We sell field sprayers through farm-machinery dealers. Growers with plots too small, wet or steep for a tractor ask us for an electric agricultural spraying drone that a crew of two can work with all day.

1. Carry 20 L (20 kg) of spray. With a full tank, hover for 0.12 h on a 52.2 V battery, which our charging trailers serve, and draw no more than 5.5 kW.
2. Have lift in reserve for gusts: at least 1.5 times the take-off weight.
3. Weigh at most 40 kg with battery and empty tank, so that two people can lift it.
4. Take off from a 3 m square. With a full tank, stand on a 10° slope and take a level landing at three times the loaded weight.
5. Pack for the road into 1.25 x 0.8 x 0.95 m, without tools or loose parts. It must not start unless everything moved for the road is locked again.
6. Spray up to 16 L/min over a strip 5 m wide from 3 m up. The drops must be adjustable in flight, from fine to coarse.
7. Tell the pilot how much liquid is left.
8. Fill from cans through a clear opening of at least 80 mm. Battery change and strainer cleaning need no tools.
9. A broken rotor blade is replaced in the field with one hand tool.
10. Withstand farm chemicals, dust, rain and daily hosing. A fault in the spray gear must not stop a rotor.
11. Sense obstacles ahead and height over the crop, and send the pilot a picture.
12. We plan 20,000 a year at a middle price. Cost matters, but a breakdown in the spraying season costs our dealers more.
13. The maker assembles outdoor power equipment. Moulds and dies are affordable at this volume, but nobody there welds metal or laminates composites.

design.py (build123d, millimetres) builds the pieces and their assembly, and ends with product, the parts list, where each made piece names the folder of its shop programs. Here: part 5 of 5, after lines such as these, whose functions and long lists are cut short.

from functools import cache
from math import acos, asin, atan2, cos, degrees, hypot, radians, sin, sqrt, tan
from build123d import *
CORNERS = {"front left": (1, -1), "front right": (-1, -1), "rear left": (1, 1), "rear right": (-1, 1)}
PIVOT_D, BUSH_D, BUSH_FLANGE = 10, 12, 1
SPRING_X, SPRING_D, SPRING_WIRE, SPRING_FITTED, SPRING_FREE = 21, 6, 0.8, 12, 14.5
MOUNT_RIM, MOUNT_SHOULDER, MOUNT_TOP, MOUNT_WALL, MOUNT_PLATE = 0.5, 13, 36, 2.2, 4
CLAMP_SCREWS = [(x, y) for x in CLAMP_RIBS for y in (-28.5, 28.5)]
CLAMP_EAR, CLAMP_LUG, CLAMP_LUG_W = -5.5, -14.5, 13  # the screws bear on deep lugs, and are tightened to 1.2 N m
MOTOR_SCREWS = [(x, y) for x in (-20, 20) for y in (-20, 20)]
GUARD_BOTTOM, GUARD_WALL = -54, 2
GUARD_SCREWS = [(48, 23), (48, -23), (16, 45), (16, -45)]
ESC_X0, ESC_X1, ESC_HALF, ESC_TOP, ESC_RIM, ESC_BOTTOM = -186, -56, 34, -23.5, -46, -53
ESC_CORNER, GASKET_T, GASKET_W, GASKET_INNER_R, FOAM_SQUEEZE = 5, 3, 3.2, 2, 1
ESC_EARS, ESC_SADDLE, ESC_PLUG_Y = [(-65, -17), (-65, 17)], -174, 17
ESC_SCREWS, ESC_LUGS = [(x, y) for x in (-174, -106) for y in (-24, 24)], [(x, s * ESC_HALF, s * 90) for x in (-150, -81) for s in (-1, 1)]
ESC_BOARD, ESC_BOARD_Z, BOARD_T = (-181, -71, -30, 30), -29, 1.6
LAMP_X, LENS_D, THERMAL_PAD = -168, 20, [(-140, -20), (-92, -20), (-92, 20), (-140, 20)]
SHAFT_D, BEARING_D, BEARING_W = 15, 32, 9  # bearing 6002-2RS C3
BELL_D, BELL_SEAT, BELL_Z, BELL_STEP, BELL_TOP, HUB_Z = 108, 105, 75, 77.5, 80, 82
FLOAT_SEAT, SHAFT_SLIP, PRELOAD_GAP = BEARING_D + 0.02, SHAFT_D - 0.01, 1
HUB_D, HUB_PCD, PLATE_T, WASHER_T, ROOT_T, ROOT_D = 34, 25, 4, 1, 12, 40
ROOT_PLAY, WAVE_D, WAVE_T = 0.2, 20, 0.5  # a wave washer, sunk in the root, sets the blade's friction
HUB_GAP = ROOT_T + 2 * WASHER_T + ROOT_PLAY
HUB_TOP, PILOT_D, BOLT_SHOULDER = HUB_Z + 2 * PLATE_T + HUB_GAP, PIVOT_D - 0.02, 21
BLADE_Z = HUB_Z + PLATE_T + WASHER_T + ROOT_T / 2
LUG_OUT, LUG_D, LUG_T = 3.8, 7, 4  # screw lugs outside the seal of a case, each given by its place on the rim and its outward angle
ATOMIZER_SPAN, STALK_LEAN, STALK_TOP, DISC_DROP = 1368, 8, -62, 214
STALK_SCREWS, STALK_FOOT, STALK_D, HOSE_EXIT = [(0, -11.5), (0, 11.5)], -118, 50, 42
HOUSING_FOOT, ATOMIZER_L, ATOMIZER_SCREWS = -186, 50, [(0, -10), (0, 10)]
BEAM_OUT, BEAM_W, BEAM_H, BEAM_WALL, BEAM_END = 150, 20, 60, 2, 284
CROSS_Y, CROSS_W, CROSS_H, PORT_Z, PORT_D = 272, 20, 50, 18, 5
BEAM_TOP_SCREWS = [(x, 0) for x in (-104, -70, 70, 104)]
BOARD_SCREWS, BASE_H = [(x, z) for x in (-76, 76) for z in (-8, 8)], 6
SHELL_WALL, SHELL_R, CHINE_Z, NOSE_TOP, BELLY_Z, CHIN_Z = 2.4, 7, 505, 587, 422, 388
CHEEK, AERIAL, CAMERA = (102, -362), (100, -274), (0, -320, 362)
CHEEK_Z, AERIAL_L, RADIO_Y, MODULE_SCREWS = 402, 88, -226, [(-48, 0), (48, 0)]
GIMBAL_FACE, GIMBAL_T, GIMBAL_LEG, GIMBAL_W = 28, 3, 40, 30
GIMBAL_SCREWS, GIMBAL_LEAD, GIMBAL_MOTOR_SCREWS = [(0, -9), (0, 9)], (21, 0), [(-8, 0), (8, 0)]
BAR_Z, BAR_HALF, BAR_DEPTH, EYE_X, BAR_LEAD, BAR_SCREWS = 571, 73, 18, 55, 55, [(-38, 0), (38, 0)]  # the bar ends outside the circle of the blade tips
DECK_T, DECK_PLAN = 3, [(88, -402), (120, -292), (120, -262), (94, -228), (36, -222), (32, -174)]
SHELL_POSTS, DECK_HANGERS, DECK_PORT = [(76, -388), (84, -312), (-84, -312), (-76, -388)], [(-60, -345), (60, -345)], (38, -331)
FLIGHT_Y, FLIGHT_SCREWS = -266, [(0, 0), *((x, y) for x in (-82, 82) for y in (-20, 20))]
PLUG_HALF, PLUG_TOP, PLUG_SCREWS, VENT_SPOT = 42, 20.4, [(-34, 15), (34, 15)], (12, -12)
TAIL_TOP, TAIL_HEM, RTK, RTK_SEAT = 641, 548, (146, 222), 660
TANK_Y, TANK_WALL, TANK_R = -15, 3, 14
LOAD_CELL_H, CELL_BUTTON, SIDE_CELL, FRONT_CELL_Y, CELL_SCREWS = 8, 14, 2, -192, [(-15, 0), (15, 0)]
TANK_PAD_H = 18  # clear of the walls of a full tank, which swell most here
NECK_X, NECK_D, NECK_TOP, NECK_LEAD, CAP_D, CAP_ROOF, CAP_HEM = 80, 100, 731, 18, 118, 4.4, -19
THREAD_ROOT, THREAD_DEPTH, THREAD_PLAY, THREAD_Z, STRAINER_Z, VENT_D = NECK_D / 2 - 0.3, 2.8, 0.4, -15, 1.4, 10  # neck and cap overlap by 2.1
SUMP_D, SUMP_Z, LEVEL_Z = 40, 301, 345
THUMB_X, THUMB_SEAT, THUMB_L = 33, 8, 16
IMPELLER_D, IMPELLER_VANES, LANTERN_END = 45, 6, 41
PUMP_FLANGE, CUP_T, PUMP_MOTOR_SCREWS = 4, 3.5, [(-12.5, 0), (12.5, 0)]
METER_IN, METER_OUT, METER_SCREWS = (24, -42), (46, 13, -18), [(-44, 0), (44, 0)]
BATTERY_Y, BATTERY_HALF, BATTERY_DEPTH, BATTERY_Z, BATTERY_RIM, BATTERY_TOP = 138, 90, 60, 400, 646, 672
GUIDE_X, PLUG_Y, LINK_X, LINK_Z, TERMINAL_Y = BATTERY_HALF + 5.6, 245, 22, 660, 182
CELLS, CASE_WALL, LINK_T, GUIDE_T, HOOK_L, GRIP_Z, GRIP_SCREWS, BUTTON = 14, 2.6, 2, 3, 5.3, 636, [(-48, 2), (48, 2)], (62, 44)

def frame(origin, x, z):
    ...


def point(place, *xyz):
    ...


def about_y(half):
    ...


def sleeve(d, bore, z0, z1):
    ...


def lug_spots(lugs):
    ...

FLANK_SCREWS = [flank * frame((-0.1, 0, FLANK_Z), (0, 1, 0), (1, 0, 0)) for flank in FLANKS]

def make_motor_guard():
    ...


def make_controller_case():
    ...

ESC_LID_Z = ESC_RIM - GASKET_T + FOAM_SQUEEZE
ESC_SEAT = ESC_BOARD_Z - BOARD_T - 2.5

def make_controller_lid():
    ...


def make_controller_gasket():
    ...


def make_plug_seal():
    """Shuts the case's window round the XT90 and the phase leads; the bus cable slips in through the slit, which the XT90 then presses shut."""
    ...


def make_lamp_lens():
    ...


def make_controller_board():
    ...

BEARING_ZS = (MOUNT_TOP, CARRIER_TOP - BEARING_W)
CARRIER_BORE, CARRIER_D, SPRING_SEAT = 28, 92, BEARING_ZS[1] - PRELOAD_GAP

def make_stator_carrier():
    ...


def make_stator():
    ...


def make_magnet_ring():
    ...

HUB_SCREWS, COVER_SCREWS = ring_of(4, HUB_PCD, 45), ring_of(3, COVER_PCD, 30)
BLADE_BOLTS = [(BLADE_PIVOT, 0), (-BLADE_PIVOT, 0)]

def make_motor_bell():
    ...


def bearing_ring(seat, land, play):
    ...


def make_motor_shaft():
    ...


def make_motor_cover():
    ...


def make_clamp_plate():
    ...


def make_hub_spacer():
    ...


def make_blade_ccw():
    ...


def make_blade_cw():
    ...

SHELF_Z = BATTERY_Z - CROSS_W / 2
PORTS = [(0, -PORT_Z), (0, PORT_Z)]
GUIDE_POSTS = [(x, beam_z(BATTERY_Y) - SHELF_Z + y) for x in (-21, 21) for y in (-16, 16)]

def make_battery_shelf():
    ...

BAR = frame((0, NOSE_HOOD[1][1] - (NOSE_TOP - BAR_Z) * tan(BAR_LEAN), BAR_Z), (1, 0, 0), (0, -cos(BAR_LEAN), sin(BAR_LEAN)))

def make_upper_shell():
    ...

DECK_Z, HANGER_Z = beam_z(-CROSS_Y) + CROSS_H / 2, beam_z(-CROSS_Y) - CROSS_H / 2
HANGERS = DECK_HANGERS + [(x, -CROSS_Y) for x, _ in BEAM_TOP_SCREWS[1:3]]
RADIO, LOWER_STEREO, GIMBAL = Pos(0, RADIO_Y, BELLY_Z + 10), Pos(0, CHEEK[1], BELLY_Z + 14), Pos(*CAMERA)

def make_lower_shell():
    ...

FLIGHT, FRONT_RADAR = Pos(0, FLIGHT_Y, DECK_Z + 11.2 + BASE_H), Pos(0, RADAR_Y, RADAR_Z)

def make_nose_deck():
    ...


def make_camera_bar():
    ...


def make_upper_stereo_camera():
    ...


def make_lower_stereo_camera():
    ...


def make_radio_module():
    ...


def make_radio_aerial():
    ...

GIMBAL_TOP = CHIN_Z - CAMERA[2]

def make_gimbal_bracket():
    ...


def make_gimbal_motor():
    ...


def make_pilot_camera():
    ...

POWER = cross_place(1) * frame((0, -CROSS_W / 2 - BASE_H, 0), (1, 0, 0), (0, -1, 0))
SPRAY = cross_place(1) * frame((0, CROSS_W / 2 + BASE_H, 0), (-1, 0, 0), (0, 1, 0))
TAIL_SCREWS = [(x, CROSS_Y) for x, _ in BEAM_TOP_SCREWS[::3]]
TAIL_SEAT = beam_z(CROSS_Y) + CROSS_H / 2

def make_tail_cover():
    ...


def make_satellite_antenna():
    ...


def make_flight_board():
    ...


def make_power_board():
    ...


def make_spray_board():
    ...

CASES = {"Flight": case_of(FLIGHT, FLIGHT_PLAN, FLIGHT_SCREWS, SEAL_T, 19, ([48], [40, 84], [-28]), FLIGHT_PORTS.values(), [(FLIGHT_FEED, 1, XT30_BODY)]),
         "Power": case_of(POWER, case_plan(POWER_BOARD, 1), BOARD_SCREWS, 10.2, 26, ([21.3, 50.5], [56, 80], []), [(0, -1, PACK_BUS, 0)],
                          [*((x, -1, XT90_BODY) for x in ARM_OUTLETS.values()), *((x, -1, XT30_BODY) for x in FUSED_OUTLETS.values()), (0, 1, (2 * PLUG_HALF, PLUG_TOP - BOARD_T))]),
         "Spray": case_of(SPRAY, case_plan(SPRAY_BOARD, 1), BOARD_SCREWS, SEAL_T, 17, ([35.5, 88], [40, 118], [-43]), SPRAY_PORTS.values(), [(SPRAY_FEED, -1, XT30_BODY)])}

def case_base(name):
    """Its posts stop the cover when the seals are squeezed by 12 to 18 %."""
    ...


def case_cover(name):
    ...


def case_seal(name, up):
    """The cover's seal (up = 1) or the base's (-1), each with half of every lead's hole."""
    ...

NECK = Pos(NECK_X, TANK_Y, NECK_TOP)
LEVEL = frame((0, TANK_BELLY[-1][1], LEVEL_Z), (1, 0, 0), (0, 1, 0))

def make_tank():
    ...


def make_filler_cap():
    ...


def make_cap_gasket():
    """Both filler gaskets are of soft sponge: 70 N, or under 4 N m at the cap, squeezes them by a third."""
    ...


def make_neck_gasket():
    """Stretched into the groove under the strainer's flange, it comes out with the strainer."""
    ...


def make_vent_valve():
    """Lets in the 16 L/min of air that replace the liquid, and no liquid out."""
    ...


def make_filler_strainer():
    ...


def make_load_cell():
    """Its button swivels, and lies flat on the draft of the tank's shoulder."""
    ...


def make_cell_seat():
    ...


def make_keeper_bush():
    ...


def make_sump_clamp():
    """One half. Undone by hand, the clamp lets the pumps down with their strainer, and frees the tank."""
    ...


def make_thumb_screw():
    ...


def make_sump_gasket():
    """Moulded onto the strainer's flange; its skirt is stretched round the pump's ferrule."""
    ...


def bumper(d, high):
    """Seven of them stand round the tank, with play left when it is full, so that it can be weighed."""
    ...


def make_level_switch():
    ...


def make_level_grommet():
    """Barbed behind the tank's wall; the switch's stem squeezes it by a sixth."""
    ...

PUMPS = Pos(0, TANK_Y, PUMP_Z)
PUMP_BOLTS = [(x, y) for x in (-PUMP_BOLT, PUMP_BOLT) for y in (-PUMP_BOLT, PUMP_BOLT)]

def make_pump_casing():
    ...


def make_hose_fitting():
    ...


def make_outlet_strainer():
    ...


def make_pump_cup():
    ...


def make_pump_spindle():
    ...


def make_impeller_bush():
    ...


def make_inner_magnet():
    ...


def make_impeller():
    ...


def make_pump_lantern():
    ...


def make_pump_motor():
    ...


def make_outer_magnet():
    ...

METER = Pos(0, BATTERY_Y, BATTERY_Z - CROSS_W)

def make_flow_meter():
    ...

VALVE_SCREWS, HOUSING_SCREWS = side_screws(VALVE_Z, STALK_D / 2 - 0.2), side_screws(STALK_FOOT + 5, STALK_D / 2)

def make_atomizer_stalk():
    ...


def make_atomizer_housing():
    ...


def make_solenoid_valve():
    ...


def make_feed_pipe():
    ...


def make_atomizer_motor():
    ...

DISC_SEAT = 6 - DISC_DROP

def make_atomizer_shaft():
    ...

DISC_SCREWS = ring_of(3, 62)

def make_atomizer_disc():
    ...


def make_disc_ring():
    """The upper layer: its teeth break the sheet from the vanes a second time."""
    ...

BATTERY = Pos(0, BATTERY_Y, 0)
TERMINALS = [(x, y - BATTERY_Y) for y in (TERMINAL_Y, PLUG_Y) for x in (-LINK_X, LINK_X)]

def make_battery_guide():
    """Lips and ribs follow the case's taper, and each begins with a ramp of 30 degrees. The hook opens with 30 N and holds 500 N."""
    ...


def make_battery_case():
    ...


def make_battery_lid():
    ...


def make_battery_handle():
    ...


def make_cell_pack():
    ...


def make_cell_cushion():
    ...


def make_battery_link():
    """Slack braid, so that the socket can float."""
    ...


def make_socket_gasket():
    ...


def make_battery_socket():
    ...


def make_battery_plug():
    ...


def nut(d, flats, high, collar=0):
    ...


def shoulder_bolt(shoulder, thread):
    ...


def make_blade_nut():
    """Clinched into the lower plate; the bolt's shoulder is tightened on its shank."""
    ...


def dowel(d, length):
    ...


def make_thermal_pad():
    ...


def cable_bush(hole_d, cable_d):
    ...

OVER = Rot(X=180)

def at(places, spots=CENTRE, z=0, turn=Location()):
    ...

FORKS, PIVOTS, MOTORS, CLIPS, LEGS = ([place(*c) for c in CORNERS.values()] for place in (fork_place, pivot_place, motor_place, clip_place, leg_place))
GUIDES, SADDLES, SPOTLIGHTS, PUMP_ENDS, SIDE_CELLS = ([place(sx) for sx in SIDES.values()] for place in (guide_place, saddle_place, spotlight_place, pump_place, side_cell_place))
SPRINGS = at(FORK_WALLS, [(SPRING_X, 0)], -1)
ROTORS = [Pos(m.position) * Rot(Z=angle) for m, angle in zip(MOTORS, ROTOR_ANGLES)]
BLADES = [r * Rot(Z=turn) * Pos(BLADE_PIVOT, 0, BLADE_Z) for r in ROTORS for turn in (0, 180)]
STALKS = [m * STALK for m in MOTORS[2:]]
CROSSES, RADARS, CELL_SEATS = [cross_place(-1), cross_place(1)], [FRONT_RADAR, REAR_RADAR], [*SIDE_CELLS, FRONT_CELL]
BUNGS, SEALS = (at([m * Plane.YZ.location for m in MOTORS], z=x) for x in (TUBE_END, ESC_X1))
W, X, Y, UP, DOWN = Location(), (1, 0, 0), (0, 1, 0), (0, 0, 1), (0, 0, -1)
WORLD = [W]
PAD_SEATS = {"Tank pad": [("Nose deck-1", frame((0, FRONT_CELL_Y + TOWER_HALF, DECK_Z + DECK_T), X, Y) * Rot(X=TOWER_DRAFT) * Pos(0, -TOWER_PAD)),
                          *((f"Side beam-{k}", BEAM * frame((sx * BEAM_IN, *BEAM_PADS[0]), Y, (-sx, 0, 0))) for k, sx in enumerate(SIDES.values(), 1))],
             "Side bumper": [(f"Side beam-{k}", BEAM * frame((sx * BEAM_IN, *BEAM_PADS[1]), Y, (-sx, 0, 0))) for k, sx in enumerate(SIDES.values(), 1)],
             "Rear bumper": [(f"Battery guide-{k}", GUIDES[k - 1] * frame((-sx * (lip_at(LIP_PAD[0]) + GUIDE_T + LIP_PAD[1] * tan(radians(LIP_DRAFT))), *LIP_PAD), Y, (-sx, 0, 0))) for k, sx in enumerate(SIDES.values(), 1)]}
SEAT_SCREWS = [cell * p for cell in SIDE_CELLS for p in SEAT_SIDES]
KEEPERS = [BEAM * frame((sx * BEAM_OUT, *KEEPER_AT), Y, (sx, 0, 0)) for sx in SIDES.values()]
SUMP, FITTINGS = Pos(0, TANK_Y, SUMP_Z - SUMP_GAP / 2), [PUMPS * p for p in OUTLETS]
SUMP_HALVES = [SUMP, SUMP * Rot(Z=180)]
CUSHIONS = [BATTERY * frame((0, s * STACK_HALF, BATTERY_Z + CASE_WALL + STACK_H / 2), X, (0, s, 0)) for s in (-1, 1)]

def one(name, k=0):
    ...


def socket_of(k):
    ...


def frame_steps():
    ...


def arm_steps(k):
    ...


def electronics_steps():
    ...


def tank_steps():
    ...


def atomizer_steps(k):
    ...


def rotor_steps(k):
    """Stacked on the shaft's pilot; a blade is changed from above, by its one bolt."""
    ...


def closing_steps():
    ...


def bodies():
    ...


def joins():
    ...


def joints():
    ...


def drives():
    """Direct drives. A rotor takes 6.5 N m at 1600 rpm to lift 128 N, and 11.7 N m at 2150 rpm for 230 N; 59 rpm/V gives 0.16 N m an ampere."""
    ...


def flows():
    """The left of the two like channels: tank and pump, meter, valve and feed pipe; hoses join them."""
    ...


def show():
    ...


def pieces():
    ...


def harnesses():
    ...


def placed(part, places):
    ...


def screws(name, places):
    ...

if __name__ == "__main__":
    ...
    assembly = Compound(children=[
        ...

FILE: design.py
        *screws("Clamp screw", at(MOTORS, CLAMP_SCREWS, CLAMP_LUG, OVER)),  # Clamp screw
        *placed(make_motor_guard(), MOTORS),  # Motor guard
        *screws("Guard screw", at(MOTORS, GUARD_SCREWS, MOUNT_RIM - 2.5, OVER)),  # Guard screw
        *screws("Flank screw", [m * p for m in MOTORS for p in FLANK_SCREWS]),  # Flank screw
        *placed(make_controller_case(), MOTORS),  # Controller case
        *screws("Case screw", at(MOTORS, ESC_EARS, ESC_TOP - 2.5, OVER)),  # Case screw
        *placed(make_thermal_pad(), at(MOTORS, z=ESC_BOARD_Z)),  # Thermal pad
        *placed(make_controller_board(), at(MOTORS, z=ESC_BOARD_Z, turn=OVER)),  # Controller board
        *placed(make_controller_gasket(), at(MOTORS, z=(ESC_LID_Z + ESC_RIM - GASKET_T) / 2)),  # Controller gasket
        *placed(make_plug_seal(), SEALS),  # Plug seal
        *placed(make_controller_lid(), MOTORS),  # Controller lid
        *screws("Lid screw", [p for m in MOTORS for p in at([m], ESC_SCREWS, ESC_SEAT, OVER) + at([m], lug_spots(ESC_LUGS), ESC_BOTTOM + 2, OVER)]),  # Lid screw
        *placed(make_lamp_lens(), at(MOTORS[:2], [(LAMP_X, 0)], ESC_BOTTOM)),  # Red lens
        *placed(make_lamp_lens(), at(MOTORS[2:], [(LAMP_X, 0)], ESC_BOTTOM)),  # Green lens
        *placed(make_stator_carrier(), MOTORS),  # Stator carrier
        *screws("Motor screw", at(MOTORS, MOTOR_SCREWS, MOUNT_TOP - MOUNT_PLATE, OVER)),  # Motor screw
        *placed(make_stator(), MOTORS),  # Stator
        *placed(bearing_ring(BEARING_D, 21, 0.02), [m * Pos(0, 0, z) for m in MOTORS for z in BEARING_ZS]),  # Motor bearing outer
        *placed(bearing_ring(SHAFT_D, 20.4, 0), [m * Pos(0, 0, z) for m in MOTORS for z in BEARING_ZS]),  # Motor bearing inner
        *placed(sleeve(19, SHAFT_D + 0.1, BEARING_ZS[0] + BEARING_W, BEARING_ZS[1]), MOTORS),  # Bearing spacer
        *placed(sleeve(BEARING_D - 0.6, 26.5, 0, PRELOAD_GAP), at(MOTORS, z=SPRING_SEAT)),  # Bearing spring
        *placed(make_motor_shaft(), ROTORS),  # Motor shaft
        *placed(sleeve(20, 6.4, 0, 2), at(ROTORS, z=MOUNT_TOP - 2)),  # Shaft washer
        *screws("Shaft screw", at(ROTORS, z=MOUNT_TOP - 2, turn=OVER)),  # Shaft screw
        *placed(make_motor_bell(), ROTORS),  # Motor bell
        *placed(make_magnet_ring(), ROTORS),  # Magnet ring
        *placed(make_motor_cover(), ROTORS),  # Motor cover
        *screws("Cover screw", at(ROTORS, COVER_SCREWS, HUB_Z - 0.2)),  # Cover screw
        *placed(make_clamp_plate(), [r * Pos(0, 0, HUB_Z + z) for r in ROTORS for z in (0, PLATE_T + HUB_GAP)]),  # Clamp plate
        *placed(make_hub_spacer(), at(ROTORS, z=HUB_Z + PLATE_T)),  # Hub spacer
        *screws("Hub screw", at(ROTORS, HUB_SCREWS, HUB_TOP)),  # Hub screw
        *placed(make_blade_cw(), BLADES[:2] + BLADES[6:]),  # Blade cw
        *placed(make_blade_ccw(), BLADES[2:6]),  # Blade ccw
        *placed(sleeve(36, PIVOT_D + 0.1, 0, WASHER_T), [p for r in ROTORS for z in (-ROOT_T / 2 - WASHER_T, ROOT_T / 2 + ROOT_PLAY) for p in at([r], BLADE_BOLTS, BLADE_Z + z)]),  # Blade washer
        *placed(sleeve(WAVE_D, 10.5, 0, WAVE_T), at(BLADES, z=ROOT_T / 2 + ROOT_PLAY - WAVE_T)),  # Blade spring
        *placed(shoulder_bolt(BOLT_SHOULDER, 8), at(ROTORS, BLADE_BOLTS, HUB_TOP)),  # Blade bolt
        *placed(make_blade_nut(), at(ROTORS, BLADE_BOLTS, HUB_Z)),  # Blade nut
        *placed(make_atomizer_stalk(), STALKS),  # Atomizer stalk
        *screws("Stalk screw", at(STALKS, STALK_SCREWS, 1.5 * GUARD_WALL)),  # Stalk screw
        *placed(make_solenoid_valve(), STALKS),  # Solenoid valve
        *screws("Valve screw", [s * p for s in STALKS for p in VALVE_SCREWS]),  # Valve screw
        *placed(make_atomizer_housing(), STALKS),  # Atomizer housing
        *screws("Housing screw", [s * p for s in STALKS for p in HOUSING_SCREWS]),  # Housing screw
        *placed(make_feed_pipe(), STALKS),  # Feed pipe
        *placed(make_atomizer_motor(), STALKS),  # Atomizer motor
        *placed(make_atomizer_shaft(), STALKS),  # Atomizer shaft
        *screws("Atomizer screw", at(STALKS, ATOMIZER_SCREWS, HOUSING_FOOT, OVER)),  # Atomizer screw
        *placed(make_atomizer_disc(), STALKS),  # Atomizer disc
        *screws("Disc screw", at(STALKS, z=3 - DISC_DROP, turn=OVER)),  # Disc screw
        *placed(make_disc_ring(), STALKS),  # Disc ring
        *screws("Ring screw", at(STALKS, DISC_SCREWS, DISC_SEAT + 1.6)),  # Ring screw
        W * make_nose_deck(),  # Nose deck-1
        *screws("Deck screw", at(CROSSES[:1], BEAM_TOP_SCREWS, CROSS_H / 2 + DECK_T)),  # Deck screw
        FLIGHT * make_flight_board(),  # Flight board-1
        *screws("Flight screw", at([FLIGHT], FLIGHT_SCREWS, BOARD_T)),  # Flight screw
        W * make_upper_shell(),  # Upper shell-1
        *screws("Shell screw", at(WORLD, SHELL_POSTS, NOSE_TOP)),  # Shell screw
        BAR * make_camera_bar(),  # Camera bar-1
        BAR * make_upper_stereo_camera(),  # Upper stereo camera-1
        *screws("Camera screw", at([BAR], BAR_SCREWS, -SHELL_WALL, OVER) + at([BAR], BAR_SCREWS, BAR_DEPTH)),  # Camera screw
        W * make_lower_shell(),  # Lower shell-1
        *screws("Belly screw", at(WORLD, HANGERS, HANGER_Z - 3, OVER)),  # Belly screw
        LOWER_STEREO * make_lower_stereo_camera(),  # Lower stereo camera-1
        RADIO * make_radio_module(),  # Radio module-1
        *screws("Module screw", at([LOWER_STEREO, RADIO], MODULE_SCREWS, 3)),  # Module screw
        *placed(make_radio_aerial(), at(WORLD, about_y([AERIAL]), BELLY_Z)),  # Radio aerial
        *placed(nut(6, 10, 3.2), at(WORLD, about_y([AERIAL]), BELLY_Z + SHELL_WALL)),  # Aerial nut
        GIMBAL * make_gimbal_bracket(),  # Gimbal bracket-1
        *screws("Bracket screw", at([GIMBAL], GIMBAL_SCREWS, GIMBAL_TOP - GIMBAL_T, OVER)),  # Bracket screw
        GIMBAL * Pos(*GIMBAL_LEAD, GIMBAL_TOP - GIMBAL_T - 0.5) * cable_bush(9, 5.2),  # Gimbal bush-1
        GIMBAL * make_gimbal_motor(),  # Gimbal motor-1
        GIMBAL * make_pilot_camera(),  # Pilot camera-1
        *screws("Gimbal screw", at([GIMBAL * Plane.YZ.location], GIMBAL_MOTOR_SCREWS, GIMBAL_FACE + GIMBAL_T)),  # Gimbal screw
        POWER * make_power_board(),  # Power board-1
        Pos(0, PLUG_Y) * make_battery_plug(),  # Battery plug-1
        SPRAY * make_spray_board(),  # Spray board-1
        *screws("Board screw", at([POWER, SPRAY], BOARD_SCREWS, BOARD_T)),  # Board screw
        FLIGHT * case_base("Flight"),  # Flight base-1
        FLIGHT * case_seal("Flight", -1),  # Flight base seal-1
        FLIGHT * case_seal("Flight", 1),  # Flight cover seal-1
        FLIGHT * case_cover("Flight"),  # Flight cover-1
        POWER * case_base("Power"),  # Power base-1
        POWER * case_seal("Power", -1),  # Power base seal-1
        POWER * case_seal("Power", 1),  # Power cover seal-1
        POWER * case_cover("Power"),  # Power cover-1
        SPRAY * case_base("Spray"),  # Spray base-1
        SPRAY * case_seal("Spray", -1),  # Spray base seal-1
        SPRAY * case_seal("Spray", 1),  # Spray cover seal-1
        SPRAY * case_cover("Spray"),  # Spray cover-1
        *screws("Lug screw", [p for c in CASES.values() for p in at([c["place"]], lug_spots(c["lugs"]), c["seat"] + LUG_T)]),  # Lug screw
        *screws("Plug screw", at([POWER], PLUG_SCREWS, CASES["Power"]["top"])),  # Plug screw
        FLIGHT * Pos(*VENT_SPOT, CASES["Flight"]["top"]) * sleeve(12, 0, 0, 0.3),  # Membrane vent-1
        W * make_tail_cover(),  # Tail cover-1
        *screws("Tail screw", at(WORLD, TAIL_SCREWS, TAIL_SEAT + 3)),  # Tail screw
        *placed(make_satellite_antenna(), at(WORLD, about_y([RTK]), RTK_SEAT)),  # Satellite antenna
        *placed(nut(10, 16, 5), at(WORLD, about_y([RTK]), RTK_SEAT - SHELL_WALL, OVER)),  # Antenna nut
        *placed(make_load_cell(), CELL_SEATS),  # Load cell
        *placed(bumper(20, TANK_PAD_H), [seat for _, seat in PAD_SEATS["Tank pad"]]),  # Tank pad
        *placed(bumper(20, 16), [seat for _, seat in PAD_SEATS["Side bumper"]]),  # Side bumper
        *placed(bumper(12, 9.5), [seat for _, seat in PAD_SEATS["Rear bumper"]]),  # Rear bumper
        *placed(make_cell_seat(), SIDE_CELLS),  # Cell seat
        *screws("Seat screw", SEAT_SCREWS),  # Seat screw
        *placed(make_keeper_bush(), KEEPERS),  # Keeper bush
        *screws("Keeper screw", at(KEEPERS, z=1)),  # Keeper screw
        *screws("Cell screw", at(CELL_SEATS, CELL_SCREWS, 4)),  # Cell screw
        W * make_tank(),  # Tank-1
        NECK * make_neck_gasket(),  # Neck gasket-1
        NECK * Pos(0, 0, STRAINER_Z) * make_filler_strainer(),  # Filler strainer-1
        NECK * Pos(0, 0, CAP_ROOF) * make_vent_valve(),  # Vent valve-1
        NECK * Pos(0, 0, CAP_ROOF) * make_cap_gasket(),  # Cap gasket-1
        NECK * make_filler_cap(),  # Filler cap-1
        NECK * Rot(Z=75) * Pos(30, 0, CAP_ROOF + 2.6) * sleeve(32, 0, 0, 1),  # Filler sign-1
        LEVEL * make_level_grommet(),  # Level grommet-1
        LEVEL * make_level_switch(),  # Level switch-1
        Pos(0, TANK_Y, SUMP_Z) * make_outlet_strainer(),  # Outlet strainer-1
        PUMPS * make_pump_casing(),  # Pump casing-1
        SUMP * make_sump_gasket(),  # Sump gasket-1
        *placed(make_sump_clamp(), SUMP_HALVES),  # Sump clamp
        *placed(make_thumb_screw(), [half * frame((THUMB_X, THUMB_SEAT, 0), X, Y) for half in SUMP_HALVES]),  # Thumb screw
        *placed(make_hose_fitting(), FITTINGS),  # Hose fitting
        *placed(Torus(28, 1), at(PUMP_ENDS, z=0.75)),  # Pump seal
        *placed(make_pump_cup(), PUMP_ENDS),  # Pump cup
        *placed(make_pump_spindle(), PUMP_ENDS),  # Pump spindle
        *placed(make_impeller(), PUMP_ENDS),  # Impeller
        *placed(make_impeller_bush(), PUMP_ENDS),  # Impeller bush
        *placed(make_inner_magnet(), PUMP_ENDS),  # Inner magnet
        *placed(make_outer_magnet(), PUMP_ENDS),  # Outer magnet
        *placed(make_pump_lantern(), PUMP_ENDS),  # Pump lantern
        *placed(make_pump_motor(), PUMP_ENDS),  # Pump motor
        *placed(dowel(5, LANTERN_END + 3.5), at(PUMP_ENDS, z=26.4)),  # Pump motor shaft
        *screws("Pump motor screw", at(PUMP_ENDS, PUMP_MOTOR_SCREWS, LANTERN_END - 3, OVER)),  # Pump motor screw
        *screws("Pump screw", at(PUMP_ENDS, PUMP_BOLTS, 2 * CUP_T)),  # Pump screw
        *placed(sleeve(9, 4.3, 0, 0.8), at(PUMP_ENDS, PUMP_BOLTS, -PUMP_FLANGE, OVER)),  # Pump washer
        *placed(nut(4, 7, 3.2, 1.8), at(PUMP_ENDS, PUMP_BOLTS, -PUMP_FLANGE - 0.8, OVER)),  # Pump nut
        METER * make_flow_meter(),  # Flow meter-1
        *screws("Meter screw", at([METER], METER_SCREWS, -3, OVER)),  # Meter screw
        *placed(make_battery_guide(), GUIDES),  # Battery guide
        *screws("Guide screw", at(GUIDES, GUIDE_POSTS, BEAM_OUT - GUIDE_X)),  # Guide screw
        Pos(0, BATTERY_Y, SHELF_Z) * Rot(X=90) * make_battery_shelf(),  # Battery shelf-1
        *screws("Shelf screw", at(GUIDES, [(z, 0) for _, z in PORTS], GUIDE_T)),  # Shelf screw
        BATTERY * make_battery_case(),  # Battery case-1
        BATTERY * make_cell_pack(),  # Cell pack-1
        *placed(make_cell_cushion(), CUSHIONS),  # Cell cushion
        Pos(0, PLUG_Y, BATTERY_RIM - FOAM_SQUEEZE / 2) * make_socket_gasket(),  # Socket gasket-1
        Pos(0, PLUG_Y) * make_battery_socket(),  # Battery socket-1
        *placed(make_battery_link(), at([BATTERY], TERMINALS[:2], LINK_Z)),  # Battery link
        *screws("Link screw", at([BATTERY], TERMINALS, LINK_Z + LINK_T)),  # Link screw
        BATTERY * make_battery_lid(),  # Battery lid-1
        BATTERY * make_battery_handle(),  # Battery handle-1
        *placed(Torus(3, 0.5), at([BATTERY], GRIP_SCREWS, GRIP_Z - 0.375)),  # Handle seal
        BATTERY * Pos(*BUTTON, BATTERY_TOP) * sleeve(22, 0, 0, 0.3),  # Button membrane-1
        *screws("Handle screw", at([BATTERY], GRIP_SCREWS, GRIP_Z - CASE_WALL, OVER)),  # Handle screw
    ])

    product = {
        "name": "Agricultural spraying drone, 20 L",
        "yearly": 20000,
        "pieces": pieces(),
        "bodies": bodies(),
        "joins": joins(),
        "joints": joints(),
        "stops": [{"joint": c + " fold", "at": 0, "between": [socket_of(k), one("Arm buffer", 2 * k)]} for k, c in enumerate(CORNERS)],
        "springs": [{"copy": one("Latch spring", k), "from": ["frame", SPRINGS[k].position], "to": [c + " lever", point(SPRINGS[k], 0, 0, SPRING_FITTED)]} for k, c in enumerate(CORNERS)],
        "drives": drives(),
        "tools": [{"on": "Tank-1", "at": [0, -45, 530], "payload_kg": 20}],
        "carries": [{"on": ["Tank-1"], "newtons": 200}],
        "balances": True,
        "harnesses": harnesses(),
        "order": [*frame_steps(), *(s for k in range(4) for s in arm_steps(k)), *electronics_steps(), *tank_steps(), *atomizer_steps(0), *atomizer_steps(1), *closing_steps(),
                  *(s for k in range(4) for s in rotor_steps(k))],
        "show": show(),
        "spec": {"size": [2585, 2675, None], "grams": 32000, "volts": 52.2, "watts": 5500, "run_hours": 0.12, "flows": flows()},  # watts and hours are those of loaded hover; the size is what the rotors sweep
    }
